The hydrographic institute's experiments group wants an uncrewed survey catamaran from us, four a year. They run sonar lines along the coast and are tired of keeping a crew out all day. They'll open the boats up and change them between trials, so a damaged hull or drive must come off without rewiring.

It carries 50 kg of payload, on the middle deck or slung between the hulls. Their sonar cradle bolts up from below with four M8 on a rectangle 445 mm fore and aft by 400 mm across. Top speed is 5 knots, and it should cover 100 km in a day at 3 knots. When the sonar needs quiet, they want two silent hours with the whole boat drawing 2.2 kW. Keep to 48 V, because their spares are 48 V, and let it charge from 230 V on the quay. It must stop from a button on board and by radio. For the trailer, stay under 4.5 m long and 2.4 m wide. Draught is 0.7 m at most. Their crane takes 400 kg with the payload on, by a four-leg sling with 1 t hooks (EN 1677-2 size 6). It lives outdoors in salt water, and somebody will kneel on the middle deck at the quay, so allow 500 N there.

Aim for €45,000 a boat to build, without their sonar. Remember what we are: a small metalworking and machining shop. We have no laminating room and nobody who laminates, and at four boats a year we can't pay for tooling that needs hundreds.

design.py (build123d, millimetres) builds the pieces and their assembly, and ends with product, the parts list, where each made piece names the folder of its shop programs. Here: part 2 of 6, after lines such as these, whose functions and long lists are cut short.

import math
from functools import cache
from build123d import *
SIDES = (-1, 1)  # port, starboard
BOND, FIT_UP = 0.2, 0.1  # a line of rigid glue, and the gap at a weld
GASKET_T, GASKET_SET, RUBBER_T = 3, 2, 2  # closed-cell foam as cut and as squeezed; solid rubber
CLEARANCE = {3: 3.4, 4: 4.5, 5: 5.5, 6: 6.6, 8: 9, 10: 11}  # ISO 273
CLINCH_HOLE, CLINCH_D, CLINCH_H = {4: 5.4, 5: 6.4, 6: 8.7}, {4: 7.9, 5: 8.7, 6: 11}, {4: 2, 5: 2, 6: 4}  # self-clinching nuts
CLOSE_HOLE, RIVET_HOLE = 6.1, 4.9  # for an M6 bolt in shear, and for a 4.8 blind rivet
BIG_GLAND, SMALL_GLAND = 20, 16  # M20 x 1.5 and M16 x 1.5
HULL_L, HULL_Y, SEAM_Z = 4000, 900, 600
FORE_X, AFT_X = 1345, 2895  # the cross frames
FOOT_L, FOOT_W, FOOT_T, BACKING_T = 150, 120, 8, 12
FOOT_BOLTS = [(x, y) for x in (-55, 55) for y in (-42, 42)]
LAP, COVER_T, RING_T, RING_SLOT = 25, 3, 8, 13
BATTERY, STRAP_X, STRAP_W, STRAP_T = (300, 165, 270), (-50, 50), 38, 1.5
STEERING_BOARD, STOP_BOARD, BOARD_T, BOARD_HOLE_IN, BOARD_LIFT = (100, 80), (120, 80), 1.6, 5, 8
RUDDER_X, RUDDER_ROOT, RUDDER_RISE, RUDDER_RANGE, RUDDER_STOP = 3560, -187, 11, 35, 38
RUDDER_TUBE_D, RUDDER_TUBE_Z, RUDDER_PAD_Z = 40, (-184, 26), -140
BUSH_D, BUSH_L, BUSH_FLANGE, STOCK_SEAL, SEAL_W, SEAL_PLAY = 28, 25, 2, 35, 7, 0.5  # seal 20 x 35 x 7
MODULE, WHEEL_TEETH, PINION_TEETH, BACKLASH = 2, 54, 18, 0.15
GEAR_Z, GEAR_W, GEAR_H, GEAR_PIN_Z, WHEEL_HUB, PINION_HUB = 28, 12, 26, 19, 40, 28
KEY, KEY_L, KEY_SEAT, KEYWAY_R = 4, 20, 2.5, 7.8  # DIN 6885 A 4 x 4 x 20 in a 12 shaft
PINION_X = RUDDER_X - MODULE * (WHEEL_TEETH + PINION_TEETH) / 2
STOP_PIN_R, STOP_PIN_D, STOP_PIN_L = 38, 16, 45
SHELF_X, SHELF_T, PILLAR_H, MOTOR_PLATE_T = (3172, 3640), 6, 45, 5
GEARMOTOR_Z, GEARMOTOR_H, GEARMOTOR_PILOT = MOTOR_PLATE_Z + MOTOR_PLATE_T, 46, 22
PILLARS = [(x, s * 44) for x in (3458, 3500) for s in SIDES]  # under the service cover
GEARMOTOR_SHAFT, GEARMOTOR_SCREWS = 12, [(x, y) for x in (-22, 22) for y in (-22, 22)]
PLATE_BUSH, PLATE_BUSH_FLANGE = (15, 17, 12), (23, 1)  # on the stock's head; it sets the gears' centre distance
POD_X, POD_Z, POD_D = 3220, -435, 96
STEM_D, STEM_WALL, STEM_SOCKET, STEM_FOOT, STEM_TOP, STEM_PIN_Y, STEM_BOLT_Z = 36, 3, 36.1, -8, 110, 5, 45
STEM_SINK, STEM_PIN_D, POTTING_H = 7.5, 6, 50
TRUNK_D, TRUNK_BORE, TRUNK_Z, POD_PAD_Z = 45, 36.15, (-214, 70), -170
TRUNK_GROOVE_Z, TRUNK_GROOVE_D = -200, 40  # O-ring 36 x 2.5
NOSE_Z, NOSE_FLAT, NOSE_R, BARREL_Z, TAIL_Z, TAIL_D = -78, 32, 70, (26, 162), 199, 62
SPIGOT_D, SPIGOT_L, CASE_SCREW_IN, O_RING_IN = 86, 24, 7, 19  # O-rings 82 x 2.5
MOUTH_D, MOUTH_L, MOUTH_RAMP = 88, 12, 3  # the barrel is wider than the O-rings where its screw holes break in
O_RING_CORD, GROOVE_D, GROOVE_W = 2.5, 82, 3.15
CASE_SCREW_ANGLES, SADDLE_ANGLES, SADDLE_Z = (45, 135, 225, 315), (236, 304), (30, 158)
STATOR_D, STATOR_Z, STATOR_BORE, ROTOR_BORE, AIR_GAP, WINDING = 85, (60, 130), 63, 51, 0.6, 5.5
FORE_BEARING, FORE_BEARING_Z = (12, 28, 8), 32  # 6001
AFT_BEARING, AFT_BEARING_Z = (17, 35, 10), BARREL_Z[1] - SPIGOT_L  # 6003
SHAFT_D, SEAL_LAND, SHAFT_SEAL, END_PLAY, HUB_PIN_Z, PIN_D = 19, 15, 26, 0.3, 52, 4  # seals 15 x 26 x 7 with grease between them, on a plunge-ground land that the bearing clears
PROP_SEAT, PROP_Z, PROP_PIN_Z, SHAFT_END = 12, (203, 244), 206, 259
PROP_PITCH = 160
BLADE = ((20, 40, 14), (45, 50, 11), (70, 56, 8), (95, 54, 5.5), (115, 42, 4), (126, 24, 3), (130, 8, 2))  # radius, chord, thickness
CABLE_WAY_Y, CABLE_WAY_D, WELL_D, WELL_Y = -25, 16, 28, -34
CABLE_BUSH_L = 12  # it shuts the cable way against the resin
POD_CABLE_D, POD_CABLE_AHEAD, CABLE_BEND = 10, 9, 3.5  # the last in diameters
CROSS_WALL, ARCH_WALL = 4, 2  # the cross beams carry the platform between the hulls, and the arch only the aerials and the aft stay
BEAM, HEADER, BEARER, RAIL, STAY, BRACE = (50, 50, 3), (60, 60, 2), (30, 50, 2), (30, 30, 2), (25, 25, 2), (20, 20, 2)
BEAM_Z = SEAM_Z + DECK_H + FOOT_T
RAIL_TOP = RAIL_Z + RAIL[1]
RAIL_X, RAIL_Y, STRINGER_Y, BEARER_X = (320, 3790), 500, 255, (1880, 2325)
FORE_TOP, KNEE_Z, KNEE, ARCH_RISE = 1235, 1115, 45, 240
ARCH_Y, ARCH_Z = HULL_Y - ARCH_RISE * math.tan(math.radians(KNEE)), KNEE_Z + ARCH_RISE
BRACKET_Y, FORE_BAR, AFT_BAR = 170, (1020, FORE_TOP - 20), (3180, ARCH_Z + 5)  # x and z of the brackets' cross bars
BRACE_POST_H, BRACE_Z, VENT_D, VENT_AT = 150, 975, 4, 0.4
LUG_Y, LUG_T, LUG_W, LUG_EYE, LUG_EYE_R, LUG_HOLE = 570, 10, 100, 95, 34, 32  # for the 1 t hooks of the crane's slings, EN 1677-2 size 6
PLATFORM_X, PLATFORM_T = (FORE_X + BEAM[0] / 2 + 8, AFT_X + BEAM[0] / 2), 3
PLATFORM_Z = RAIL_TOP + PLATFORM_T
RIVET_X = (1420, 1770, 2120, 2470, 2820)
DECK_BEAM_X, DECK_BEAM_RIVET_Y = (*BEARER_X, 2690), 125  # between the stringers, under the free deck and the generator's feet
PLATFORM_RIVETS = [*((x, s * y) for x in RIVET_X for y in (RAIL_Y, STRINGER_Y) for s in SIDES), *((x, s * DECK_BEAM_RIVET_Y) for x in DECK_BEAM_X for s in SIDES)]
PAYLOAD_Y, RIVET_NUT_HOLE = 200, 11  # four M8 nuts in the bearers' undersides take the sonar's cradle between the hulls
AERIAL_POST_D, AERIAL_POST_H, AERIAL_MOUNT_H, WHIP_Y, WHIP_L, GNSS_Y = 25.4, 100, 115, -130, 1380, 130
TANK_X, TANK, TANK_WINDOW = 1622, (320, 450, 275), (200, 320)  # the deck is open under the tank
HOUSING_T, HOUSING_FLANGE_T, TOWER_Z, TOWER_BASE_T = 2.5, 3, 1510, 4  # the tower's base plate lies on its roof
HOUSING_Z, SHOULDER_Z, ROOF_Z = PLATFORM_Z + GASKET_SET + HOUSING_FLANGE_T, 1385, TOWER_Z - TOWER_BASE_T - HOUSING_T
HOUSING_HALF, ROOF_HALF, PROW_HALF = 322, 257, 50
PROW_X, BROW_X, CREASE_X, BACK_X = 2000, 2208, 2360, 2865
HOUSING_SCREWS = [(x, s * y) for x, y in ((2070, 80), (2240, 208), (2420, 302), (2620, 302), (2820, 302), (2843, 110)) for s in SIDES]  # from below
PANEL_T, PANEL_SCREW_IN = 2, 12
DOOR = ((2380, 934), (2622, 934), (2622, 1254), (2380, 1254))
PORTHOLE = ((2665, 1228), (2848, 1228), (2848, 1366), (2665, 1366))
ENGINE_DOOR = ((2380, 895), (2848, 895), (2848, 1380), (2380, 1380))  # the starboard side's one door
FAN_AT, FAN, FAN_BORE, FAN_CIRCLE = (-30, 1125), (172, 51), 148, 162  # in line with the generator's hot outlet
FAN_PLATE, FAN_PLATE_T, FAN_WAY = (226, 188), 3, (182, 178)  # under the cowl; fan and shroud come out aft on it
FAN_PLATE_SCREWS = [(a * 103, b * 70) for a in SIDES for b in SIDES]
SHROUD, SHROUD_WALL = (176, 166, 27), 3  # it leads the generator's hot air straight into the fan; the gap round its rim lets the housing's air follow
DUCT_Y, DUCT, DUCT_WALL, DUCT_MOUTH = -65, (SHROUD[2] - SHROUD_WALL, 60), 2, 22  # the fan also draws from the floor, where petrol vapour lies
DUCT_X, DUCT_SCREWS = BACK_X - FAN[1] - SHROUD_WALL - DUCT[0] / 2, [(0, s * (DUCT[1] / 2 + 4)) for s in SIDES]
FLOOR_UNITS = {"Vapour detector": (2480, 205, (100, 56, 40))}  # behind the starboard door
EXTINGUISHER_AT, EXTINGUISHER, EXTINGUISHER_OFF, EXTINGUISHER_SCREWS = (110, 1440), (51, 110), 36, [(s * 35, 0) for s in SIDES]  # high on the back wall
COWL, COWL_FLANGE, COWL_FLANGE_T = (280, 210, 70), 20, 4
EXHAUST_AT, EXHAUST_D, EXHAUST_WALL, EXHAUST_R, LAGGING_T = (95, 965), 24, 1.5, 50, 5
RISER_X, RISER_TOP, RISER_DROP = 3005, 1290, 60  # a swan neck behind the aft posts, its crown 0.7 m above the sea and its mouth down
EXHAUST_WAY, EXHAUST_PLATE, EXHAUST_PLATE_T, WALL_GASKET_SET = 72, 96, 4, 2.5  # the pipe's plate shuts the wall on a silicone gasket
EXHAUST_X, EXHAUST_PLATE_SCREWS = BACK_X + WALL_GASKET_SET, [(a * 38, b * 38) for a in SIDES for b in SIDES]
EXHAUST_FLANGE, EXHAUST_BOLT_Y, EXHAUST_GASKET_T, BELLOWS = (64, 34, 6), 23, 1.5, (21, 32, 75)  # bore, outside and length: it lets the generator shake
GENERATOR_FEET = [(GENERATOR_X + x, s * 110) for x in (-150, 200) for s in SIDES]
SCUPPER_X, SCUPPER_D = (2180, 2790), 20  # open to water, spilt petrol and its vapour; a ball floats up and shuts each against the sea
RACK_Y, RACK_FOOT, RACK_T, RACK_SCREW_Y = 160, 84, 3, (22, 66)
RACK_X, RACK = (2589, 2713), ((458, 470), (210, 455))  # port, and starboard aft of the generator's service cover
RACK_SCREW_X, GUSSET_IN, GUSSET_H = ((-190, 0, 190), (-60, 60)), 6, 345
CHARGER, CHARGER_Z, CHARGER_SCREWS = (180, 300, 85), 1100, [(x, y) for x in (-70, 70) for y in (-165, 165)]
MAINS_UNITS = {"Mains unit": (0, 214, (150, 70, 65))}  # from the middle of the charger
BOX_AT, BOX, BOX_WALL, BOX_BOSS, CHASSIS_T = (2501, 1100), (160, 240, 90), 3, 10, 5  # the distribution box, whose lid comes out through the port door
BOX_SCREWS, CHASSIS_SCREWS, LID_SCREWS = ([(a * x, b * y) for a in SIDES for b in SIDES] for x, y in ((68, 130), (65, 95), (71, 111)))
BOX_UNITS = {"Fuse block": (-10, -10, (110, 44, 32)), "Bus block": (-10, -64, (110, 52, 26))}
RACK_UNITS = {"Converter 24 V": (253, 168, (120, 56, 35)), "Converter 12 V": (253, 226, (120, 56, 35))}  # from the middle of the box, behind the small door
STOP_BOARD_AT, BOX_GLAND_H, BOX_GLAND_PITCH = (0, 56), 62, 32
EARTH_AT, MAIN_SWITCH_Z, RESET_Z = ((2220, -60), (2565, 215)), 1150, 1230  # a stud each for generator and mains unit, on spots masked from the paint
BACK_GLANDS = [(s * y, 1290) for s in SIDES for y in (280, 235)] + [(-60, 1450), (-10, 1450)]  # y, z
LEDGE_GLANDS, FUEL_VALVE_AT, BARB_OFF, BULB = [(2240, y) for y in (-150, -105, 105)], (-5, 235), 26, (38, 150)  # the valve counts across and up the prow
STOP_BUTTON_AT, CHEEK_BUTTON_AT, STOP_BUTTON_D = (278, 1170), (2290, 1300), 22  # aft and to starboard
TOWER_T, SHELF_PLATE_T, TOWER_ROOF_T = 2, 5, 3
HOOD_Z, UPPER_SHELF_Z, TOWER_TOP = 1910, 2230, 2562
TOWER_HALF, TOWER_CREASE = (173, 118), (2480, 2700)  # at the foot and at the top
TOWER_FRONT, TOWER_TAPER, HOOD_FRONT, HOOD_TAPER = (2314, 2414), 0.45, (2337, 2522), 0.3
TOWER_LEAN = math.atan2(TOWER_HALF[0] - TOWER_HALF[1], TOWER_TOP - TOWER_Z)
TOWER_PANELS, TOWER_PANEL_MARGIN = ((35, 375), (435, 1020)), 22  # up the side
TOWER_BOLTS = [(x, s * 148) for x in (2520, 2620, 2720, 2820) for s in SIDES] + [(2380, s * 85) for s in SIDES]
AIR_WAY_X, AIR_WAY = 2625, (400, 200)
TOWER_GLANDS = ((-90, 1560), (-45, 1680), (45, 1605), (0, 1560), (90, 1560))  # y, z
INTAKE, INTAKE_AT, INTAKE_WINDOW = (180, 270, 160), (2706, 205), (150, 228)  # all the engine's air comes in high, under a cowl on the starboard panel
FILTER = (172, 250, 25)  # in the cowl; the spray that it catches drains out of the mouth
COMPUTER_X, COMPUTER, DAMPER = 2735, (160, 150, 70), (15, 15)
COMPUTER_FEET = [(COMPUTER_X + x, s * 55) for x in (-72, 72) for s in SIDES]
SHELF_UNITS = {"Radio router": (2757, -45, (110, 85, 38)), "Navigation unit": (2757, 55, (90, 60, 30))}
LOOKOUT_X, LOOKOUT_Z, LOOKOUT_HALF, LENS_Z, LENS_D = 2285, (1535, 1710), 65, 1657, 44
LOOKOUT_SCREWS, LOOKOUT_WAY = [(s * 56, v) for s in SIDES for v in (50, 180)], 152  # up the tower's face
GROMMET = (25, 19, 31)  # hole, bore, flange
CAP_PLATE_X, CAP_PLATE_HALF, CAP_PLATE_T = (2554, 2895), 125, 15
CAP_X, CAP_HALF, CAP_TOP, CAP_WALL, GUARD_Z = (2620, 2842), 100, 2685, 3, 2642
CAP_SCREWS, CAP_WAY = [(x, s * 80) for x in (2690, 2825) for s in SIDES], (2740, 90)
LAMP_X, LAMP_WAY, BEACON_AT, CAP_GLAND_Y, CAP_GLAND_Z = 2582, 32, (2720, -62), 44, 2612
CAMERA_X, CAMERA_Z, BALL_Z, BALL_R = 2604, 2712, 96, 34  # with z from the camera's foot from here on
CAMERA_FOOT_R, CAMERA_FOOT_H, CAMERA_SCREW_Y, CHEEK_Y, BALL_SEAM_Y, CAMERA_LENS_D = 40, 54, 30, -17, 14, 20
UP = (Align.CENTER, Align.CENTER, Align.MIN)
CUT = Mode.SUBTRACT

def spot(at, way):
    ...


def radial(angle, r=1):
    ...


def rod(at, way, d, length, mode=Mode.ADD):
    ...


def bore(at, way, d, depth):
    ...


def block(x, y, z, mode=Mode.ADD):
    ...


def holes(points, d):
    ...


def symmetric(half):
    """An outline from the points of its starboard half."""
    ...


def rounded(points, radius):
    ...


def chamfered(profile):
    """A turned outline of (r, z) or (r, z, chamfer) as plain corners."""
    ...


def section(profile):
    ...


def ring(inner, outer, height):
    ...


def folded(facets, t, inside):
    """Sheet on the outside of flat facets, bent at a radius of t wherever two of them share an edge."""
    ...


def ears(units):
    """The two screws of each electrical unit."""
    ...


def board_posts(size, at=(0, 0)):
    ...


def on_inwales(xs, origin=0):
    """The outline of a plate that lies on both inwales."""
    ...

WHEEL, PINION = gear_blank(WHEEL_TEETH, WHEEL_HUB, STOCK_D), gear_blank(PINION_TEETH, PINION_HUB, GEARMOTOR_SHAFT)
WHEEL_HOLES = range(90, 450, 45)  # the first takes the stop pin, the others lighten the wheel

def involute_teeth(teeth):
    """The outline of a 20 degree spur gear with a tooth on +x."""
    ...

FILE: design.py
def make_rudder_wheel():
    with BuildPart() as wheel:
        revolve(section(WHEEL), Axis.Z)
        extrude(involute_teeth(WHEEL_TEETH), GEAR_H, dir=(0, 0, 1), mode=Mode.INTERSECT)
        for way, d in ((-1, CLOSE_HOLE), (1, 6)):  # the bolt goes in from ahead, and the far wall is tapped
            bore((0, 0, GEAR_PIN_Z), (way, 0, 0), d, WHEEL_HUB)
        for angle in WHEEL_HOLES:
            bore(radial(angle, STOP_PIN_R), (0, 0, 1), STOP_PIN_D, GEAR_W)
    return wheel.part


def make_rudder_pinion():
    with BuildPart() as pinion:
        revolve(section(PINION), Axis.Z)
        extrude(involute_teeth(PINION_TEETH), GEAR_H, dir=(0, 0, 1), mode=Mode.INTERSECT)
        block((0, KEYWAY_R), (-KEY / 2, KEY / 2), (0, GEAR_H), CUT)
        bore((0, 0, GEAR_PIN_Z), (1, 0, 0), 5, PINION_HUB)
    return pinion.part


def make_drive_shelf():
    with BuildPart() as shelf:
        with BuildSketch():
            add(on_inwales((SHELF_X[0], sum(SHELF_X) / 2, SHELF_X[1])))
            holes([(POD_X, 0)], TRUNK_D + 2 * BOND)
            holes([(RUDDER_X, 0)], RUDDER_TUBE_D + 2 * BOND)
            holes(PILLARS, 6)
            with Locations((3345, 0)):
                RectangleRounded(170, 200, 25, mode=CUT)
            with Locations(*((POD_X + 5, s * 85) for s in SIDES)):
                RectangleRounded(46, 60, 15, mode=CUT)
            with Locations(*((3604, s * 74) for s in SIDES)):
                RectangleRounded(46, 50, 15, mode=CUT)
            with Locations(*((3500, s * 82) for s in SIDES)):
                RectangleRounded(104, 40, 15, mode=CUT)
            with BuildLine(mode=Mode.PRIVATE):  # the ends of this slot are the hard stops
                swing = CenterArc((RUDDER_X, 0), STOP_PIN_R, -90 - RUDDER_STOP + 1, 2 * RUDDER_STOP - 2)
            SlotArc(swing, STOP_PIN_D + 1.4, mode=CUT)
        extrude(amount=SHELF_T)
    return shelf.part


def make_motor_plate():
    """Its bush on the stock and its reamed pilot hold the centre distance; it lifts off with motor and encoder, and leaves by the service opening."""
    (x, _), (aft, y) = PILLARS[0], PILLARS[-1]
    with BuildPart() as plate:
        with BuildSketch():
            add(rounded(symmetric([(x - 9, y + 9), (aft + 12, y + 9), (RUDDER_X + 18, 14)]), 8))
            holes([*PILLARS, *((PINION_X + x, y) for x, y in GEARMOTOR_SCREWS)], CLEARANCE[6])
            holes([(PINION_X, 0)], GEARMOTOR_PILOT)
            holes([(RUDDER_X, 0)], PLATE_BUSH[1])
        extrude(amount=MOTOR_PLATE_T)
    return plate.part


# Pod

def spigot(shoulder, way):
    """From its shoulder to its end: the step for the screws, then the O-ring's groove."""
    step, r, groove_at = MOUTH_D / 2 - 0.025, SPIGOT_D / 2 - 0.025, [shoulder + way * (O_RING_IN + s * GROOVE_W / 2) for s in SIDES]
    return [(POD_D / 2, shoulder, 0.3), (step, shoulder), (step, shoulder + way * MOUTH_L, 0.5), (r, shoulder + way * MOUTH_L),
            (r, groove_at[0]), (GROOVE_D / 2, groove_at[0]), (GROOVE_D / 2, groove_at[1]), (r, groove_at[1]), (r, shoulder + way * SPIGOT_L, 1)]


def barrel_mouth(end, way):
    """From the barrel's end inward: the wide mouth, and the ramp that squeezes the O-ring."""
    return [(MOUTH_D / 2, end, 0.8), (MOUTH_D / 2, end + way * MOUTH_L), (SPIGOT_D / 2, end + way * (MOUTH_L + MOUTH_RAMP))]


FORE_SEAT = FORE_BEARING_Z + FORE_BEARING[2]
NOSE_ARC_Z = NOSE_Z + math.sqrt(NOSE_R ** 2 - (NOSE_R - (POD_D - NOSE_FLAT) / 2) ** 2)
NOSE_FRONT = [(NOSE_FLAT / 2, NOSE_Z), (POD_D / 2, NOSE_ARC_Z)]
NOSE_INSIDE = [(36, BARREL_Z[0] + SPIGOT_L, 0.5), (36, FORE_SEAT), (FORE_BEARING[1] / 2, FORE_SEAT, 0.5), (FORE_BEARING[1] / 2, FORE_BEARING_Z), (12, FORE_BEARING_Z), (12, FORE_BEARING_Z - 3), (0, FORE_BEARING_Z - 3)]
NOSE = [(0, NOSE_Z), *NOSE_FRONT, *spigot(BARREL_Z[0], 1), *NOSE_INSIDE]
BARREL = [(POD_D / 2, BARREL_Z[0], 0.3), (POD_D / 2, BARREL_Z[1], 0.3), *barrel_mouth(BARREL_Z[1], -1), (SPIGOT_D / 2, AFT_BEARING_Z - 1), (STATOR_D / 2 + 0.025, AFT_BEARING_Z - 2),
          (STATOR_D / 2 + 0.025, STATOR_Z[0]), (STATOR_D / 2 - 1.2, STATOR_Z[0]), (STATOR_D / 2 - 1.2, BARREL_Z[0] + SPIGOT_L + 1), (SPIGOT_D / 2, BARREL_Z[0] + SPIGOT_L + 1),
          *barrel_mouth(BARREL_Z[0], 1)[::-1]]
AFT_SEAT = AFT_BEARING_Z + AFT_BEARING[2] + END_PLAY
TAIL = [*spigot(BARREL_Z[1], -1)[::-1], (POD_D / 2, BARREL_Z[1] + 5), (TAIL_D / 2, TAIL_Z), (SHAFT_SEAL / 2, TAIL_Z, 0.5), (SHAFT_SEAL / 2, TAIL_Z - 2 * SEAL_W - SEAL_PLAY), (10, TAIL_Z - 2 * SEAL_W - SEAL_PLAY),
        (10, AFT_SEAT + 2), (15, AFT_SEAT + 2), (15, AFT_SEAT), (AFT_BEARING[1] / 2, AFT_SEAT), (AFT_BEARING[1] / 2, AFT_BEARING_Z, 0.5)]
LAND_Z, PROP_WASHER_Z, THREAD_Z = AFT_BEARING_Z + AFT_BEARING[2] + 1, PROP_Z[0] - 2.5, PROP_Z[1] - 3
SHAFT = [(0, FORE_BEARING_Z), (FORE_BEARING[0] / 2, FORE_BEARING_Z, 0.5), (FORE_BEARING[0] / 2, FORE_SEAT), (SHAFT_D / 2, FORE_SEAT, 1), (SHAFT_D / 2, AFT_BEARING_Z, 0.3),
         (AFT_BEARING[0] / 2, AFT_BEARING_Z), (AFT_BEARING[0] / 2, LAND_Z, 0.6), (SEAL_LAND / 2, LAND_Z), (SEAL_LAND / 2, PROP_WASHER_Z, 0.6),
         (PROP_SEAT / 2, PROP_WASHER_Z), (PROP_SEAT / 2, THREAD_Z - 3, 0.5), (4, THREAD_Z - 3), (4, THREAD_Z), (5, THREAD_Z), (5, SHAFT_END, 1), (0, SHAFT_END)]
ROTOR_Z = (STATOR_Z[0] - 2, STATOR_Z[1] + 2)
ROTOR_HUB = [(SHAFT_D / 2 - 0.02, HUB_PIN_Z - 6, 0.5), (15, HUB_PIN_Z - 6, 0.5), (15, ROTOR_Z[0]), (ROTOR_BORE / 2 - 0.02, ROTOR_Z[0], 0.5), (ROTOR_BORE / 2 - 0.02, ROTOR_Z[1]),
             (ROTOR_BORE / 2 + 2, ROTOR_Z[1]), (ROTOR_BORE / 2 + 2, ROTOR_Z[1] + 3, 0.3), (SHAFT_D / 2 - 0.02, ROTOR_Z[1] + 3, 0.5)]
CASE_SCREW_Z = (BARREL_Z[0] + CASE_SCREW_IN, BARREL_Z[1] - CASE_SCREW_IN)
CASE_SINK, CASE_SCREW_SEAT, CASE_TAP, ANODE_TAP = 9.6, POD_D / 2 - 0.32, 10, 15


def round_pod(angles, z, r):
    """Points on the pod's skin, each with the way in."""
    return [(radial(a, r) + Vector(0, 0, z), -radial(a)) for a in angles]


def make_pod_nose():
    corners = chamfered(NOSE)
    with BuildPart() as nose:
        with BuildSketch(Plane.XZ):
            with BuildLine():
                RadiusArc(*NOSE_FRONT, -NOSE_R)
                Polyline(*corners[2:], *corners[:2])
            make_face()
        revolve(axis=Axis.Z)
        bore((0, STEM_FOOT, 0), (0, 1, 0), STEM_SOCKET, POD_D)
        bore((0, WELL_Y, 0), (0, 1, 0), WELL_D, POD_D)
        bore((0, CABLE_WAY_Y, 0), (0, 0, 1), CABLE_WAY_D, FORE_SEAT)
        bore((-POD_D, STEM_PIN_Y, 0), (1, 0, 0), CLOSE_HOLE, 2 * POD_D)
        bore((0, 0, NOSE_Z), (0, 0, 1), 5, ANODE_TAP)
        for at, way in round_pod(CASE_SCREW_ANGLES, CASE_SCREW_Z[0], MOUTH_D / 2):
            bore(at, way, 4, CASE_TAP)
    return nose.part


def make_pod_barrel():
    with BuildPart() as barrel:
        revolve(section(BARREL), Axis.Z)
        for z in CASE_SCREW_Z:
            with Locations(*(spot(at, -way) for at, way in round_pod(CASE_SCREW_ANGLES, z, POD_D / 2))):
                CounterSinkHole(CLEARANCE[4] / 2, CASE_SINK / 2, 8, 90)
    return barrel.part


def make_pod_tail():
    with BuildPart() as tail:
        revolve(section(TAIL), Axis.Z)
        for at, way in round_pod(CASE_SCREW_ANGLES, CASE_SCREW_Z[1], MOUTH_D / 2):
            bore(at, way, 4, CASE_TAP)
    return tail.part


def make_propeller_shaft():
    with BuildPart() as shaft:
        revolve(section(SHAFT), Axis.Z)
        for z in (HUB_PIN_Z, PROP_PIN_Z):
            bore((-SHAFT_D, 0, z), (1, 0, 0), PIN_D, 2 * SHAFT_D)
    return shaft.part


def make_rotor_hub():
    with BuildPart() as hub:
        revolve(section(ROTOR_HUB), Axis.Z)
        bore((-SHAFT_D, 0, HUB_PIN_Z), (1, 0, 0), PIN_D, 2 * SHAFT_D)
    return hub.part


def make_propeller():
    with BuildPart() as blade:
        for r, chord, thick in BLADE:
            pitch = math.atan2(PROP_PITCH, 2 * math.pi * r)
            with BuildSketch(Plane((0, r, sum(PROP_Z) / 2), x_dir=(-math.cos(pitch), 0, math.sin(pitch)), z_dir=(0, 1, 0))):
                with BuildLine():  # a flat face and a cambered back
                    back = Bezier(*((u * chord, v * thick) for u, v in ((-0.5, 0.4), (-0.48, -0.9), (0.05, -0.9), (0.5, 0.3))))
                    Polyline(back @ 1, (chord / 2, 0.4 * thick), back @ 0)
                make_face()
        loft()
    with BuildPart() as propeller:
        revolve(section([(PROP_SEAT / 2 + 0.15, PROP_Z[0], 0.5), (TAIL_D / 2 - 1, PROP_Z[0], 1), (TAIL_D / 2 - 5, PROP_Z[1], 5), (PROP_SEAT / 2 + 0.15, PROP_Z[1])]), Axis.Z)
        with PolarLocations(0, 2):
            add(blade.part)
        block((-17, 17), (-PIN_D / 2 - 0.1, PIN_D / 2 + 0.1), (PROP_Z[0], PROP_PIN_Z + PIN_D / 2 + 0.5), CUT)  # takes the cross pin
    return propeller.part


STEM_Z, STEM_HOLES, STEM_BORE = (POD_Z + STEM_FOOT, STEM_TOP), (POD_Z + STEM_PIN_Y, STEM_BOLT_Z), STEM_D - 2 * STEM_WALL
STEM = [(STEM_BORE / 2, STEM_Z[0], 0.5), (STEM_D / 2, STEM_Z[0], 0.5), (STEM_D / 2, STEM_Z[1] - 4), (STEM_D / 2 - 1.2, STEM_Z[1]), (STEM_BORE / 2, STEM_Z[1], 0.5)]  # its tapered head opens the O-ring
TRUNK_GROOVE = [TRUNK_GROOVE_Z + s * GROOVE_W / 2 for s in SIDES]
TRUNK = [(TRUNK_BORE / 2, TRUNK_Z[0], 1), (TRUNK_D / 2, TRUNK_Z[0]), (TRUNK_D / 2, TRUNK_Z[1]), (TRUNK_BORE / 2, TRUNK_Z[1], 0.5),
         (TRUNK_BORE / 2, TRUNK_GROOVE[1]), (TRUNK_GROOVE_D / 2, TRUNK_GROOVE[1]), (TRUNK_GROOVE_D / 2, TRUNK_GROOVE[0]), (TRUNK_BORE / 2, TRUNK_GROOVE[0])]


def make_pod_stem():
    with BuildPart() as stem:
        revolve(section(STEM), Axis.Z)
        bore((0, -STEM_D, STEM_HOLES[0]), (0, 1, 0), CLOSE_HOLE, 2 * STEM_D)
        with Locations(*(spot((0, s * STEM_D / 2, STEM_HOLES[1]), (0, s, 0)) for s in SIDES)):  # these pass the O-ring
            CounterSinkHole(CLOSE_HOLE / 2, STEM_SINK / 2, 2 * STEM_WALL, 90)
    return stem.part


def make_stem_potting():
    """Poured round cable and pin against the cable bush, it shuts the motor off from the stem's socket and the pin's holes."""
    top = STEM_FOOT + POTTING_H
    with BuildPart() as resin:
        rod((0, WELL_Y, 0), (0, 1, 0), WELL_D, STEM_FOOT - WELL_Y)
        rod((0, STEM_FOOT, 0), (0, 1, 0), STEM_BORE - BOND, POTTING_H)
        rod((0, CABLE_WAY_Y, 0), (0, 0, 1), CABLE_WAY_D, FORE_SEAT - CABLE_BUSH_L)
        bore((-STEM_D, STEM_PIN_Y, 0), (1, 0, 0), STEM_PIN_D, 2 * STEM_D)
        with BuildLine(Plane.YZ):
            FilletPolyline((top, -POD_CABLE_AHEAD), (CABLE_WAY_Y, -POD_CABLE_AHEAD), (CABLE_WAY_Y, FORE_SEAT), radius=CABLE_BEND * POD_CABLE_D)
        with BuildSketch(Plane((0, top, -POD_CABLE_AHEAD), z_dir=(0, 1, 0))):
            Circle(POD_CABLE_D / 2 + FIT_UP)
        sweep(mode=CUT)
    return resin.part


def make_stem_trunk():
    with BuildPart() as trunk:
        revolve(section(TRUNK), Axis.Z)
        bore((0, -TRUNK_D, STEM_BOLT_Z), (0, 1, 0), CLOSE_HOLE, 2 * TRUNK_D)
    return trunk.part


def make_stem_fairing():
    with BuildPart() as fairing:
        for y, ahead, length, half in ((38, 16, 41, 24), (58, 11, 34, 22.5), (84, 1, 21.5, 20.5)):
            with BuildSketch(Plane((0, y, -ahead), x_dir=(0, 0, 1), z_dir=(0, 1, 0))):
                Ellipse(length, half)
        loft()
        revolve(section([(0, NOSE_Z), (POD_D / 2 + BOND, NOSE_Z), (POD_D / 2 + BOND, BARREL_Z[1]), (0, BARREL_Z[1])]), Axis.Z, mode=CUT)
        bore((0, 0, 0), (0, 1, 0), STEM_D + 2 * BOND, 100)
    return fairing.part


SKEG_T, SADDLE_T = 10, 5


def make_skeg():
    tip = -SEAM_Z - POD_Z
    with BuildPart() as skeg:
        with BuildSketch(Plane.XY.offset(SADDLE_Z[0])):
            Circle(POD_D / 2 + SADDLE_T)
            Polygon((0, 0), *(radial(a, 100) for a in SADDLE_ANGLES), align=None, mode=Mode.INTERSECT)
        extrude(amount=SADDLE_Z[1] - SADDLE_Z[0])
        blade = rounded([(-40, SADDLE_Z[0] - 4), (-40, SADDLE_Z[1] - 8), (tip, 185), (tip, 140)], 6)
        extrude(Plane.YZ * blade, SKEG_T / 2, both=True)
        bore((0, 0, NOSE_Z), (0, 0, 1), POD_D + BOND, 300)
    return skeg.part


# Frame: each member lies along +x from its start, with its height along z

def box_tube(size, length, start=0, end=0, rivets=(), nuts=(), vent=True):
    """start, end: bevels of the saw cuts; rivets, nuts: places of holes in the top and the bottom wall. A vent lets the welding gas out."""
    w, h, wall = size
    with BuildPart() as tube:
        with BuildSketch(Plane.YZ.offset(-h)):
            RectangleRounded(w, h, wall)
            Rectangle(w - 2 * wall, h - 2 * wall, mode=CUT)
        extrude(amount=length + 2 * h)
        for x, bevel, way in ((0, start, 1), (length, end, -1)):
            split(bisect_by=Plane((x, 0, 0), z_dir=(way, 0, -way * math.tan(math.radians(bevel)))))
        for x in rivets:
            bore((x, 0, 0), (0, 0, 1), RIVET_HOLE, h)
        for x in nuts:
            bore((x, 0, 0), (0, 0, -1), RIVET_NUT_HOLE, h)
        if vent:
            bore((length * VENT_AT, 0, 0), (0, 0, -1), VENT_D, h)
    return tube.part


def member(start, end, up=(0, 0, 1)):
    way = (Vector(end) - Vector(start)).normalized()
    return Plane(start, x_dir=way, z_dir=Vector(up) - way * way.dot(Vector(up))).location


def slanted(size, run):
    """A stay between two upright faces."""
    way = Vector(run[1]) - Vector(run[0])
    bevel = math.degrees(math.atan2(way.Z, way.X))
    return dict(size=size, length=way.length, start=bevel, end=bevel)


END_RAIL_Z, END_RAIL_X = RAIL_TOP + RAIL[1] / 2, (RAIL_X[0] + RAIL[0] / 2, RAIL_X[1] - RAIL[0] / 2)
FORE_STAY = ((RAIL_X[0] + RAIL[0], 0, END_RAIL_Z), (FORE_BAR[0] - RAIL[0] / 2, 0, FORE_BAR[1]))
AFT_STAY = ((AFT_BAR[0] + RAIL[0] / 2, 0, AFT_BAR[1]), (RAIL_X[1] - RAIL[0], 0, END_RAIL_Z))
BRACE_RUN = ((FORE_BAR[0] + RAIL[0] / 2, 0, FORE_BAR[1]), (FORE_X - RAIL[0] / 2, 0, BRACE_Z))
CUT_LIST = {
    "cross beam": dict(size=(*BEAM[:2], CROSS_WALL), length=2 * HULL_Y - BEAM[0]),
    "fore post": dict(size=BEAM, length=FORE_TOP - HEADER[1] - BEAM_Z),
    "fore top beam": dict(size=HEADER, length=2 * HULL_Y + HEADER[0], vent=False),
    "aft post": dict(size=BEAM, length=KNEE_Z - BEAM_Z, end=KNEE / 2),
    "arch leg": dict(size=(*BEAM[:2], ARCH_WALL), length=ARCH_RISE / math.cos(math.radians(KNEE)), start=-KNEE / 2, end=(90 - KNEE) / 2),
    "aft top beam": dict(size=(*BEAM[:2], ARCH_WALL), length=2 * ARCH_Y, start=(KNEE - 90) / 2, end=(90 - KNEE) / 2),
    "rail": dict(size=RAIL, length=RAIL_X[1] - RAIL_X[0], rivets=[x - RAIL_X[0] for x in RIVET_X], vent=False),
    "end rail": dict(size=RAIL, length=2 * RAIL_Y + RAIL[0], vent=False),
    "bearer": dict(size=BEARER, length=2 * RAIL_Y + RAIL[0], nuts=[RAIL_Y + RAIL[0] / 2 + s * PAYLOAD_Y for s in SIDES], vent=False),
    "deck beam": dict(size=RAIL, length=2 * STRINGER_Y - RAIL[0], rivets=[STRINGER_Y - RAIL[0] / 2 + s * DECK_BEAM_RIVET_Y for s in SIDES], vent=False),
    "stringer": dict(size=RAIL, length=AFT_X - FORE_X, rivets=[x - FORE_X for x in RIVET_X], vent=False),
    "fore bracket arm": dict(size=RAIL, length=FORE_X - HEADER[0] / 2 - FORE_BAR[0] - RAIL[0] / 2),
    "aft bracket arm": dict(size=RAIL, length=AFT_BAR[0] - RAIL[0] / 2 - AFT_X - BEAM[0] / 2),
    "bracket bar": dict(size=RAIL, length=2 * BRACKET_Y + RAIL[0], vent=False),
    "brace post": dict(size=RAIL, length=BRACE_POST_H, vent=False),
    "fore stay": slanted(STAY, FORE_STAY),
    "aft stay": slanted(STAY, AFT_STAY),
    "brace": slanted(BRACE, BRACE_RUN),
}


def make_cross_beam():
    return box_tube(**CUT_LIST["cross beam"])


def make_fore_post():
    return box_tube(**CUT_LIST["fore post"])


def make_fore_top_beam():
    return box_tube(**CUT_LIST["fore top beam"])


def make_aft_post():
    return box_tube(**CUT_LIST["aft post"])


def make_arch_leg():
    return box_tube(**CUT_LIST["arch leg"])


def make_aft_top_beam():
    return box_tube(**CUT_LIST["aft top beam"])


def make_rail():
    return box_tube(**CUT_LIST["rail"])


def make_end_rail():
    return box_tube(**CUT_LIST["end rail"])


def make_bearer():
    return box_tube(**CUT_LIST["bearer"])


def make_stringer():
    return box_tube(**CUT_LIST["stringer"])


def make_deck_beam():
    return box_tube(**CUT_LIST["deck beam"])


def make_fore_bracket_arm():
    return box_tube(**CUT_LIST["fore bracket arm"])


def make_aft_bracket_arm():
    return box_tube(**CUT_LIST["aft bracket arm"])


def make_bracket_bar():
    return box_tube(**CUT_LIST["bracket bar"])


def make_brace_post():
    return box_tube(**CUT_LIST["brace post"])


def make_fore_stay():
    return box_tube(**CUT_LIST["fore stay"])


def make_aft_stay():
    return box_tube(**CUT_LIST["aft stay"])


def make_brace():
    return box_tube(**CUT_LIST["brace"])


AERIAL_POST_WALL = 3.2


def make_aerial_post():
    return ring(AERIAL_POST_D - 2 * AERIAL_POST_WALL, AERIAL_POST_D, AERIAL_POST_H)


def make_frame_foot():
    with BuildPart() as foot:
        with BuildSketch():
            RectangleRounded(FOOT_L, FOOT_W, 12)
            holes(FOOT_BOLTS, CLEARANCE[10])
        extrude(amount=FOOT_T)
    return foot.part


def make_lifting_lug():
    """It is welded to the side of a cross beam, whose top is y = 0."""
    eye, half, foot = LUG_EYE_R, LUG_W / 2, 6 - BEAM[1]
    with BuildPart() as lug:
        with BuildSketch():
            with BuildLine():
                Polyline((-eye, LUG_EYE), (-half, 0), (-half, foot), (half, foot), (half, 0), (eye, LUG_EYE))
                ThreePointArc((eye, LUG_EYE), (0, LUG_EYE + eye), (-eye, LUG_EYE))
            make_face()
            holes([(0, LUG_EYE)], LUG_HOLE)
        extrude(amount=LUG_T, dir=(0, 0, 1))
    return lug.part


RACKS = [Plane((x, s * RACK_Y, PLATFORM_Z), x_dir=(s, 0, 0), z_dir=(0, 0, 1)) for s, x in zip(SIDES, RACK_X)]  # local y points outboard
RACK_SCREWS = [[(x, y) for x in xs for y in RACK_SCREW_Y] for xs in RACK_SCREW_X]
RACK_BOLTS = [tuple(rack.from_local_coords(p))[:2] for rack, screws in zip(RACKS, RACK_SCREWS) for p in screws]

def make_centre_deck():
    with BuildPart() as deck:
        with BuildSketch():
            with Locations((sum(PLATFORM_X) / 2, 0)):
                RectangleRounded(PLATFORM_X[1] - PLATFORM_X[0], 2 * RAIL_Y + RAIL[0], 8)
            holes(PLATFORM_RIVETS, RIVET_HOLE)
            holes([*EARTH_AT, *RACK_BOLTS], CLEARANCE[6])
            holes(HOUSING_SCREWS, CLEARANCE[5])
            holes(GENERATOR_FEET, CLEARANCE[8])
            with Locations(*((TANK_X + s * (TANK[0] / 2 + 3.5), 0) for s in SIDES)):
                SlotCenterToCenter(STRAP_W, 8, rotation=90, mode=CUT)
            with Locations((TANK_X, 0)):
                RectangleRounded(*TANK_WINDOW, 40, mode=CUT)
            holes([(x, 0) for x in SCUPPER_X], SCUPPER_D)
            holes(ears(FLOOR_UNITS), CLINCH_HOLE[4])
            holes([(DUCT_X + x, DUCT_Y + y) for x, y in DUCT_SCREWS], CLEARANCE[4])
        extrude(amount=PLATFORM_T)
    return deck.part


# Housing

def cheek(x):
    return PROW_HALF + (x - PROW_X) * (HOUSING_HALF - PROW_HALF) / (CREASE_X - PROW_X)


EAVE_X = PROW_X + (ROOF_HALF - PROW_HALF) * (CREASE_X - PROW_X) / (HOUSING_HALF - PROW_HALF)
WITHIN = (2600, 0, 1200)
PROW = Plane((PROW_X, 0, HOUSING_Z), x_dir=(0, -1, 0), z_dir=(HOUSING_Z - ROOF_Z, 0, BROW_X - PROW_X)).offset(HOUSING_T)
FUEL_VALVE = Plane(PROW.from_local_coords(FUEL_VALVE_AT), x_dir=PROW.x_dir, z_dir=PROW.z_dir)
CHEEK_BUTTON = Plane((CHEEK_BUTTON_AT[0], cheek(CHEEK_BUTTON_AT[0]), CHEEK_BUTTON_AT[1]), z_dir=(PROW_HALF - HOUSING_HALF, CREASE_X - PROW_X, 0)).offset(HOUSING_T)
MAIN_SWITCH, RESET_BUTTON = (Plane(CHEEK_BUTTON.origin + (0, 0, z - CHEEK_BUTTON_AT[1]), z_dir=CHEEK_BUTTON.z_dir) for z in (MAIN_SWITCH_Z, RESET_Z))
HOUSING_WALLS = [Plane((0, s * HOUSING_HALF, 0), x_dir=(1, 0, 0), z_dir=(0, -1, 0)) for s in SIDES]


def inset(corners, by):
    """The corners of a four-sided outline, moved in by so much on each side."""
    points, out = [Vector(c) for c in corners], []
    for k, p in enumerate(points):
        a, b = (points[k - 1] - p).normalized(), (points[(k + 1) % 4] - p).normalized()
        out.append(p + (a + b) * by / a.cross(b).length)
    return out


def panel_screws(corners, along, up):
    """Screws round a panel: so many in its lower and upper edge, so many in its sides."""
    a, b, c, d = inset(corners, PANEL_SCREW_IN + 2)
    grid = [(i / (along - 1), j / (up - 1)) for i in range(along) for j in range(up) if i in (0, along - 1) or j in (0, up - 1)]
    return [tuple((a + (b - a) * u) * (1 - v) + (d + (c - d) * u) * v)[:2] for u, v in grid]


def panel_layer(corners, screws, hollow):
    with BuildPart() as layer:
        with BuildSketch():
            add(rounded(corners, 18))
            if hollow:
                add(rounded(inset(corners, LAP + 3), 12), mode=CUT)
            holes(screws, CLEARANCE[5])
        extrude(amount=GASKET_T if hollow else PANEL_T)
    return layer.part


def panel_cutout(corners, screws):
    with BuildSketch() as cutout:
        add(rounded(inset(corners, LAP + 3), 12))
        with Locations(*screws):
            Circle(CLINCH_HOLE[5] / 2)
    return cutout.sketch


DOOR_SCREWS, PORTHOLE_SCREWS, ENGINE_DOOR_SCREWS = panel_screws(DOOR, 3, 3), panel_screws(PORTHOLE, 3, 2), panel_screws(ENGINE_DOOR, 4, 5)


def make_housing_arch():
    walls = [[[(CREASE_X, s * HOUSING_HALF, HOUSING_Z), (BACK_X, s * HOUSING_HALF, HOUSING_Z), (BACK_X, s * HOUSING_HALF, SHOULDER_Z), (CREASE_X, s * HOUSING_HALF, SHOULDER_Z)],
              [(CREASE_X, s * HOUSING_HALF, SHOULDER_Z), (BACK_X, s * HOUSING_HALF, SHOULDER_Z), (BACK_X, s * ROOF_HALF, ROOF_Z), (EAVE_X, s * ROOF_HALF, ROOF_Z)]] for s in SIDES]
    roof = symmetric([(BROW_X, cheek(BROW_X), ROOF_Z), (EAVE_X, ROOF_HALF, ROOF_Z), (BACK_X, ROOF_HALF, ROOF_Z)])
    with BuildPart() as arch:
        add(folded([*walls[0], roof, *walls[1][::-1]], HOUSING_T, WITHIN))
        for s, corners, screws in ((-1, DOOR, DOOR_SCREWS), (-1, PORTHOLE, PORTHOLE_SCREWS), (1, ENGINE_DOOR, ENGINE_DOOR_SCREWS)):
            extrude(Plane.XZ * panel_cutout(corners, screws), HOUSING_HALF + 10, dir=(0, s, 0), mode=CUT)
        with BuildSketch(Plane.XY.offset(ROOF_Z)):
            with Locations((AIR_WAY_X, 0)):
                RectangleRounded(*AIR_WAY, 50)
            for points, d in ((TOWER_BOLTS, CLEARANCE[8]), (LEDGE_GLANDS, BIG_GLAND + 0.4)):
                with Locations(*points):
                    Circle(d / 2)
        extrude(amount=HOUSING_T, mode=CUT)
    return arch.part


def make_housing_nose():
    cheeks = [[(PROW_X, s * PROW_HALF, HOUSING_Z), (CREASE_X, s * HOUSING_HALF, HOUSING_Z), (CREASE_X, s * HOUSING_HALF, SHOULDER_Z), (EAVE_X, s * ROOF_HALF, ROOF_Z), (BROW_X, s * cheek(BROW_X), ROOF_Z)] for s in SIDES]
    with BuildPart() as nose:
        add(folded([cheeks[0], symmetric([cheeks[1][0], cheeks[1][-1]]), cheeks[1]], HOUSING_T, WITHIN))
        bore(FUEL_VALVE.origin, -FUEL_VALVE.z_dir, BIG_GLAND + 0.4, HOUSING_T)
        for seat in (CHEEK_BUTTON, MAIN_SWITCH, RESET_BUTTON):
            bore(seat.origin, -seat.z_dir, STOP_BUTTON_D + 0.4, HOUSING_T)
    return nose.part


FAN_HOLES = [radial(a, FAN_CIRCLE / 2) for a in range(45, 360, 90)]


def cowl_screws(size, at=(0, 0)):
    return [(at[0] + a * (size[0] + COWL_FLANGE) / 2, at[1] + b * (size[1] / 2 - 25)) for a in SIDES for b in SIDES]


def make_housing_back():
    with BuildPart() as back:
        with BuildSketch() as outline:
            half = [(HOUSING_HALF - FIT_UP, HOUSING_Z), (HOUSING_HALF - FIT_UP, SHOULDER_Z - FIT_UP), (ROOF_HALF - FIT_UP, ROOF_Z - FIT_UP)]
            Polygon(*half, *((-y, z) for y, z in reversed(half)), align=None)
            fillet([v for v in outline.vertices() if v.Y > HOUSING_Z + 1], HOUSING_T + 1)
            with Locations(FAN_AT):
                RectangleRounded(*FAN_WAY, 15, mode=CUT)
                holes(FAN_PLATE_SCREWS, CLINCH_HOLE[5])
            holes(cowl_screws(COWL, FAN_AT), CLINCH_HOLE[5])
            holes(BACK_GLANDS, BIG_GLAND + 0.4)
            holes([STOP_BUTTON_AT], STOP_BUTTON_D + 0.4)
            with Locations(EXHAUST_AT):
                Circle(EXHAUST_WAY / 2, mode=CUT)
                holes(EXHAUST_PLATE_SCREWS, CLINCH_HOLE[5])
            with Locations(EXTINGUISHER_AT):
                holes(EXTINGUISHER_SCREWS, CLEARANCE[5])
        extrude(amount=HOUSING_T)
    return back.part


def housing_foot(t, screw_hole):
    outside, inside = HOUSING_T + 4, -36
    slant = math.hypot(1, cheek(1) - cheek(0))
    plan = lambda by: symmetric([(PROW_X - by, cheek(PROW_X - by) + by * slant), (CREASE_X + by * (1 - slant) / (cheek(1) - cheek(0)), HOUSING_HALF + by), (BACK_X - HOUSING_T + by, HOUSING_HALF + by)])
    with BuildPart() as flange:
        with BuildSketch():
            add(rounded(plan(outside), 6))
            add(rounded(plan(inside), 15), mode=CUT)
            holes(HOUSING_SCREWS, screw_hole)
        extrude(amount=t)
    return flange.part


def make_housing_flange():
    return housing_foot(HOUSING_FLANGE_T, CLINCH_HOLE[5])


def make_housing_gasket():
    return housing_foot(GASKET_T, CLEARANCE[5])


def make_door():
    return panel_layer(DOOR, DOOR_SCREWS, False)


def make_door_gasket():
    return panel_layer(DOOR, DOOR_SCREWS, True)


def make_small_door():
    return panel_layer(PORTHOLE, PORTHOLE_SCREWS, False)


def make_small_door_gasket():
    return panel_layer(PORTHOLE, PORTHOLE_SCREWS, True)


def make_engine_door():
    return panel_layer(ENGINE_DOOR, ENGINE_DOOR_SCREWS, False)


def make_engine_door_gasket():
    return panel_layer(ENGINE_DOOR, ENGINE_DOOR_SCREWS, True)


def cowl(size):
    """A hood over an opening, with its mouth down."""
    w, h, deep = size
    with BuildPart() as hood:
        Box(w, h, deep, align=UP)
        fillet([e for e in hood.edges() if e.center().Z > 1 and e.center().Y > 1 - h / 2], 10)
        Box(w + 2 * COWL_FLANGE, h, COWL_FLANGE_T, align=UP)
        with BuildPart(mode=CUT) as room:
            block((3 - w / 2, w / 2 - 3), (-h, h / 2 - 3), (-20, deep - 3))
            fillet(room.edges(), 7)
        with Locations((0, 5 - h / 2, 0)), GridLocations(12, 0, round(w / 12) - 2, 1):  # they keep fingers out
            Box(2, 10, deep - 1, align=UP)
        for at in cowl_screws(size):
            bore((*at, 0), (0, 0, 1), CLEARANCE[5], COWL_FLANGE_T)
    return hood.part


def make_air_cowl():
    return cowl(COWL)


def make_fan_plate():
    with BuildPart() as plate:
        with BuildSketch():
            RectangleRounded(*FAN_PLATE, 8)
            Circle(FAN_BORE / 2, mode=CUT)
            holes(FAN_HOLES, CLINCH_HOLE[4])
            holes(FAN_PLATE_SCREWS, CLEARANCE[5])
        extrude(amount=FAN_PLATE_T)
    return plate.part


def make_vapour_duct():
    """From the floor to just under the notch in the shroud."""
    (deep, w), high = DUCT, FAN_AT[1] - SHROUD[1] / 2 - 2 - PLATFORM_Z
    with BuildPart() as duct:
        with BuildSketch():
            RectangleRounded(deep, w, 4)
        extrude(amount=high)
        for at in DUCT_SCREWS:
            with Locations(at):
                Box(deep - 8, 11, 16, align=UP)
            bore((*at, 0), (0, 0, 1), 3.4, 16)
        with BuildSketch():
            RectangleRounded(deep - 2 * DUCT_WALL, w - 2 * DUCT_WALL, 4 - DUCT_WALL)
        extrude(amount=high, mode=CUT)
        Box(deep, w - 12, DUCT_MOUTH, align=UP, mode=CUT)
    return duct.part


def make_fan_shroud():
    w, h, deep = SHROUD
    with BuildPart() as shroud:
        with BuildSketch():
            RectangleRounded(w, h, 15)
            Circle(FAN_BORE / 2, mode=CUT)
            holes(FAN_HOLES, CLEARANCE[4])
        extrude(amount=deep)
        with BuildSketch(Plane.XY.offset(SHROUD_WALL)):
            RectangleRounded(w - 2 * SHROUD_WALL, h - 2 * SHROUD_WALL, 15 - SHROUD_WALL)
        extrude(amount=deep, mode=CUT)
        with Locations((FAN_AT[0] - DUCT_Y, -h / 2, SHROUD_WALL)):  # over the vapour duct
            Box(DUCT[1] - 2 * DUCT_WALL, 4 * SHROUD_WALL, deep, align=UP, mode=CUT)
    return shroud.part


EXHAUST_RUN, EXHAUST_RISE = RISER_X - EXHAUST_X, RISER_TOP - EXHAUST_AT[1]
EXHAUST_END = Vector(EXHAUST_RUN, -2 * EXHAUST_R, EXHAUST_RISE - EXHAUST_R - RISER_DROP)


def along_exhaust(start, short, inner, outer):
    """Aft from the wall, up, and over to port; so far from the wall, and so much short of the mouth."""
    r, run, shoulder = EXHAUST_R, EXHAUST_RUN, EXHAUST_RISE - EXHAUST_R
    with BuildPart() as pipe:
        with BuildLine():
            Line((start, 0, 0), (run - r, 0, 0))
            TangentArc((run - r, 0, 0), (run, 0, r), tangent=(1, 0, 0))
            Line((run, 0, r), (run, 0, shoulder))
            ThreePointArc((run, 0, shoulder), (run, -r, EXHAUST_RISE), (run, -2 * r, shoulder))
            Line((run, -2 * r, shoulder), EXHAUST_END + (0, 0, short))
        with BuildSketch(Plane.YZ.offset(start)):
            Circle(outer / 2)
            Circle(inner / 2, mode=CUT)
        sweep()
    return pipe.part


def make_exhaust_pipe():
    return along_exhaust(0, 0, EXHAUST_D - 2 * EXHAUST_WALL, EXHAUST_D)


def make_exhaust_lagging():
    return along_exhaust(EXHAUST_PLATE_T + 8, 10, EXHAUST_D, EXHAUST_D + 2 * LAGGING_T)


EXHAUST_BOLTS = [(s * EXHAUST_BOLT_Y, 0) for s in SIDES]


def make_exhaust_flange():
    with BuildPart() as flange:
        with BuildSketch():
            RectangleRounded(EXHAUST_PLATE, EXHAUST_PLATE, 8)
            Circle(EXHAUST_D / 2 + FIT_UP, mode=CUT)
            holes(EXHAUST_BOLTS, CLEARANCE[6])
            holes(EXHAUST_PLATE_SCREWS, CLEARANCE[5])
        extrude(amount=EXHAUST_PLATE_T)
    return flange.part


def make_wall_gasket():
    with BuildPart() as gasket:
        with BuildSketch():
            RectangleRounded(EXHAUST_PLATE, EXHAUST_PLATE, 8)
            Circle(EXHAUST_WAY / 2 + 4, mode=CUT)
            holes(EXHAUST_PLATE_SCREWS, CLEARANCE[5])
        extrude(amount=GASKET_T)
    return gasket.part


def equipment_rack(k, middle, nuts, windows):
    """An upright angle with its foot outboard; nuts by size and each window's middle and size count from the middle of what it carries."""
    w, h = RACK[k]
    edge = lambda y, z: [(-w / 2, y, z), (w / 2, y, z)]
    with BuildPart() as rack:
        add(folded([edge(RACK_FOOT, RACK_T) + edge(RACK_T, RACK_T)[::-1], edge(RACK_T, RACK_T) + edge(RACK_T, h)[::-1]], RACK_T, (0, 50, 50)))
        for at in RACK_SCREWS[k]:
            bore((*at, 0), (0, 0, 1), CLINCH_HOLE[6], RACK_T)
        with BuildSketch(Plane.XZ), Locations((middle[0], middle[1] - PLATFORM_Z)):
            for d, points in nuts.items():
                with Locations(*points):
                    Circle(CLINCH_HOLE[d] / 2)
            for at, size in windows:
                with Locations(at):
                    RectangleRounded(*size, 30)
        extrude(amount=-RACK_T, mode=CUT)
    return rack.part


def make_charger_rack():
    return equipment_rack(1, (0, CHARGER_Z), {5: CHARGER_SCREWS, 4: ears(MAINS_UNITS)}, [((0, 0), (110, 260))])


def make_box_rack():
    return equipment_rack(0, (RACK_X[0] - BOX_AT[0], BOX_AT[1]), {5: BOX_SCREWS, 4: [(-x, z) for x, z in ears(RACK_UNITS)]}, [((-195, -25), (190, 270)), ((0, 0), (100, 210)), ((-30, 200), (270, 66))])


def make_rack_gusset():
    """From the inner corner of a rack, along its foot and up its back."""
    foot, clear = RACK_FOOT - RACK_T - 2, RACK_T + 2
    with BuildPart() as gusset:
        with BuildSketch():
            Polygon((clear, 0), (foot, 0), (foot, 8), (36, 100), (15, GUSSET_H), (0, GUSSET_H), (0, clear), align=None)
        extrude(amount=RACK_T)
    return gusset.part


def make_box_chassis():
    with BuildPart() as chassis:
        with BuildSketch():
            RectangleRounded(BOX[0] - 14, BOX[1] - 34, 8)
            holes(CHASSIS_SCREWS, CLEARANCE[4])
            holes(ears(BOX_UNITS), 4)
            holes(board_posts(STOP_BOARD, STOP_BOARD_AT), 3)
        extrude(amount=CHASSIS_T)
    return chassis.part


# Tower

def between(ends, z, low=TOWER_Z, high=TOWER_TOP):
    return ends[0] + (ends[1] - ends[0]) * (z - low) / (high - low)


def crease(z):
    return between(TOWER_CREASE, z), between(TOWER_HALF, z)


def nose_corner(z):
    x = between(TOWER_FRONT, z, high=HOOD_Z)
    return x, crease(z)[1] - TOWER_TAPER * (crease(z)[0] - x)


def hood_corner(z):
    x = between(HOOD_FRONT, z, low=HOOD_Z)
    return x, crease(z)[1] - HOOD_TAPER * (crease(z)[0] - x)


TOWER_SLANT = (TOWER_TOP - TOWER_Z) / math.cos(TOWER_LEAN)
TOWER_WALLS = [Plane((0, s * TOWER_HALF[0], TOWER_Z), x_dir=(1, 0, 0), z_dir=(0, -math.cos(TOWER_LEAN), -s * math.sin(TOWER_LEAN))) for s in SIDES]
TOWER_FACE = Plane((TOWER_FRONT[0], 0, TOWER_Z), x_dir=(0, -1, 0), z_dir=(TOWER_Z - HOOD_Z, 0, TOWER_FRONT[1] - TOWER_FRONT[0])).offset(TOWER_T)
HOOD_FACE = Plane((HOOD_FRONT[0], 0, HOOD_Z), x_dir=(0, -1, 0), z_dir=(HOOD_Z - TOWER_TOP, 0, HOOD_FRONT[1] - HOOD_FRONT[0]))
LOWER_PANEL, UPPER_PANEL = ([(x or round(between(TOWER_CREASE, v, 0, TOWER_SLANT)) + TOWER_PANEL_MARGIN, v) for x, v in
                             ((None, low), (BACK_X - TOWER_PANEL_MARGIN + 8, low), (BACK_X - TOWER_PANEL_MARGIN + 8, high), (None, high))] for low, high in TOWER_PANELS)
LOWER_PANEL_SCREWS, UPPER_PANEL_SCREWS = panel_screws(LOWER_PANEL, 3, 3), panel_screws(UPPER_PANEL, 2, 4)
RAKE_GAP = 0.6  # under a plate that lies on leaning walls


def tower_wedge(corner, low, high, frame=Plane.XY):
    """Cheek, front and cheek between two heights, in the frame given."""
    left, right = ([frame.to_local_coords(Vector(x, s * y, z)) for z, (x, y) in ((low, corner(low)), (low, crease(low)), (high, crease(high)), (high, corner(high)))] for s in SIDES)
    return folded([left, [right[0], right[-1], left[-1], left[0]], right], TOWER_T, frame.to_local_coords(Vector(BACK_X, 0, low)))


def make_tower_nose():
    with BuildPart() as nose:
        add(tower_wedge(nose_corner, TOWER_Z, HOOD_Z - SHELF_PLATE_T - RAKE_GAP))
        for at, d in (*((p, CLEARANCE[4]) for p in LOOKOUT_SCREWS), ((0, LOOKOUT_WAY), GROMMET[0])):
            bore(TOWER_FACE.from_local_coords(at), -TOWER_FACE.z_dir, d, TOWER_T)
    return nose.part


def make_tower_hood():
    with BuildPart() as hood:
        add(tower_wedge(hood_corner, HOOD_Z, TOWER_TOP - RAKE_GAP, HOOD_FACE))
    return hood.part


def make_tower_side():
    top = TOWER_SLANT - FIT_UP
    with BuildPart() as side:
        with BuildSketch():
            Polygon((TOWER_CREASE[0] + FIT_UP, FIT_UP), (BACK_X, FIT_UP), (BACK_X, top), (TOWER_CREASE[1] + FIT_UP, top), align=None)
            for corners, screws in ((LOWER_PANEL, LOWER_PANEL_SCREWS), (UPPER_PANEL, UPPER_PANEL_SCREWS)):
                add(panel_cutout(corners, screws), mode=CUT)
        extrude(amount=TOWER_T)
    return side.part


def make_tower_back():
    with BuildPart() as back:
        with BuildSketch():
            Polygon(*((s * (crease(z)[1] - FIT_UP), z) for s, z in ((-1, TOWER_Z), (1, TOWER_Z), (1, TOWER_TOP), (-1, TOWER_TOP))), align=None)
            holes(TOWER_GLANDS, BIG_GLAND + 0.4)
        extrude(amount=TOWER_T)
    return back.part


def tower_plan(corner, z, by, back):
    (x, y), (cx, cy) = corner(z), crease(z)
    return rounded(symmetric([(x - by, y + by * 0.7), (cx - by * 0.2, cy + by), (back, cy + by)]), max(by, TOWER_T + 1))


def make_tower_base():
    with BuildPart() as base:
        with BuildSketch():
            add(tower_plan(nose_corner, TOWER_Z, TOWER_T + 7, BACK_X + 4))
            with Locations((AIR_WAY_X, 0)):
                RectangleRounded(*AIR_WAY, 50, mode=CUT)
            holes(TOWER_BOLTS, CLEARANCE[8])
        extrude(amount=TOWER_BASE_T)
    return base.part


def make_computer_shelf():
    (x, y), (cx, cy) = hood_corner(HOOD_Z), crease(HOOD_Z)
    with BuildPart() as shelf:
        with BuildSketch():
            add(rounded(symmetric([(x - TOWER_T, y + TOWER_T), (cx - 8, cy - FIT_UP), (BACK_X - TOWER_T - FIT_UP, cy - FIT_UP)]), TOWER_T + 1))
            with Locations((2490, 0)):
                RectangleRounded(110, 150, 25, mode=CUT)
            for x, length in ((2604, 80), (COMPUTER_X, 110)):
                with Locations((x, 0)):
                    RectangleRounded(length, 240, 25, mode=CUT)
            holes(COMPUTER_FEET, 4)
        extrude(amount=SHELF_PLATE_T)
    return shelf.part


def make_radio_shelf():
    with BuildPart() as shelf:
        with BuildSketch():
            half = crease(UPPER_SHELF_Z)[1] - FIT_UP
            add(rounded(symmetric([(crease(UPPER_SHELF_Z)[0], half), (BACK_X - TOWER_T - FIT_UP, half)]), TOWER_T + 1))
            holes(ears(SHELF_UNITS), 4)
            for x, length in ((2670, 44), (2757, 54), (2836, 26)):
                with Locations((x, 0)):
                    RectangleRounded(length, 210, 12, mode=CUT)
        extrude(amount=SHELF_PLATE_T)
    return shelf.part


def make_tower_roof():
    with BuildPart() as roof:
        with BuildSketch():
            add(tower_plan(hood_corner, TOWER_TOP, TOWER_T + 1, BACK_X))
            holes(CAP_SCREWS, CLEARANCE[5])
            holes([(CAP_WAY[0], 0)], CAP_WAY[1])
            holes([(LAMP_X, 0)], LAMP_WAY)
        extrude(amount=TOWER_ROOF_T)
    return roof.part


def make_lower_panel():
    return panel_layer(LOWER_PANEL, LOWER_PANEL_SCREWS, False)


def make_intake_panel():
    with BuildPart() as panel:
        add(make_lower_panel())
        with BuildSketch():
            with Locations(INTAKE_AT):
                RectangleRounded(*INTAKE_WINDOW, 15)
            with Locations(*cowl_screws(INTAKE, INTAKE_AT)):
                Circle(CLINCH_HOLE[5] / 2)
        extrude(amount=PANEL_T, mode=CUT)
    return panel.part


def make_intake_cowl():
    w, h, thick = FILTER
    with BuildPart() as hood:
        add(cowl(INTAKE))
        for s in SIDES:  # they centre the filter, and hold it against the panel
            block(sorted((s * (w / 2 + BOND), s * (INTAKE[0] / 2 - 1))), (10 - h / 2, h / 2 - 10), (0, thick))
            block(sorted((s * (w / 2 - 7), s * (INTAKE[0] / 2 - 1))), (10 - h / 2, h / 2 - 10), (thick, thick + 4))
        block((-w / 2 + 10, w / 2 - 10), (h / 2 + 0.5, INTAKE[1] / 2 - 1), (0, thick))
    return hood.part


def make_lower_panel_gasket():
    return panel_layer(LOWER_PANEL, LOWER_PANEL_SCREWS, True)


def make_upper_panel():
    return panel_layer(UPPER_PANEL, UPPER_PANEL_SCREWS, False)


def make_upper_panel_gasket():
    return panel_layer(UPPER_PANEL, UPPER_PANEL_SCREWS, True)


def make_lookout_case():
    """The wedge on the tower's face that holds the fixed camera."""
    with BuildPart() as case:
        block((LOOKOUT_X, TOWER_FRONT[1]), (-LOOKOUT_HALF, LOOKOUT_HALF), LOOKOUT_Z)
        fillet([e for e in case.edges() if e.center().X < TOWER_FRONT[1] - 1], 6)
        block((LOOKOUT_X + 4, TOWER_FRONT[1]), (18 - LOOKOUT_HALF, LOOKOUT_HALF - 18), (LOOKOUT_Z[0] + 4, LOOKOUT_Z[1] - 4), CUT)
        split(bisect_by=TOWER_FACE)
        rod((LOOKOUT_X, 0, LENS_Z), (-1, 0, 0), LENS_D + 12, 22)
        bore((LOOKOUT_X + 5, 0, LENS_Z), (-1, 0, 0), LENS_D + BOND, 30)
        for at in LOOKOUT_SCREWS:
            bore(TOWER_FACE.from_local_coords(at), TOWER_FACE.z_dir, 3.4, 15)
    return case.part


# Sensor head

def make_cap_plate():
    with BuildPart() as plate:
        with BuildSketch():
            add(rounded(symmetric([(CAP_PLATE_X[0], 55), (CAP_X[0], CAP_PLATE_HALF - 15), (CAP_PLATE_X[1], CAP_PLATE_HALF)]), 15))
            holes(CAP_SCREWS, CLEARANCE[5])
            with Locations((sum(CAP_X) / 2, 0)):
                RectangleRounded(CAP_X[1] - CAP_X[0] - 30, 130, 20, mode=CUT)
            holes([(LAMP_X, 0)], 12)
        extrude(amount=CAP_PLATE_T)
    return plate.part


CAMERA_DECK_T, CAMERA_DECK_Z, CAMERA_WAY_X, CAMERA_WAY_D = 8, CAMERA_Z - GASKET_SET, 2630, 10
CAMERA_SCREWS = [(0, s * CAMERA_SCREW_Y) for s in SIDES]
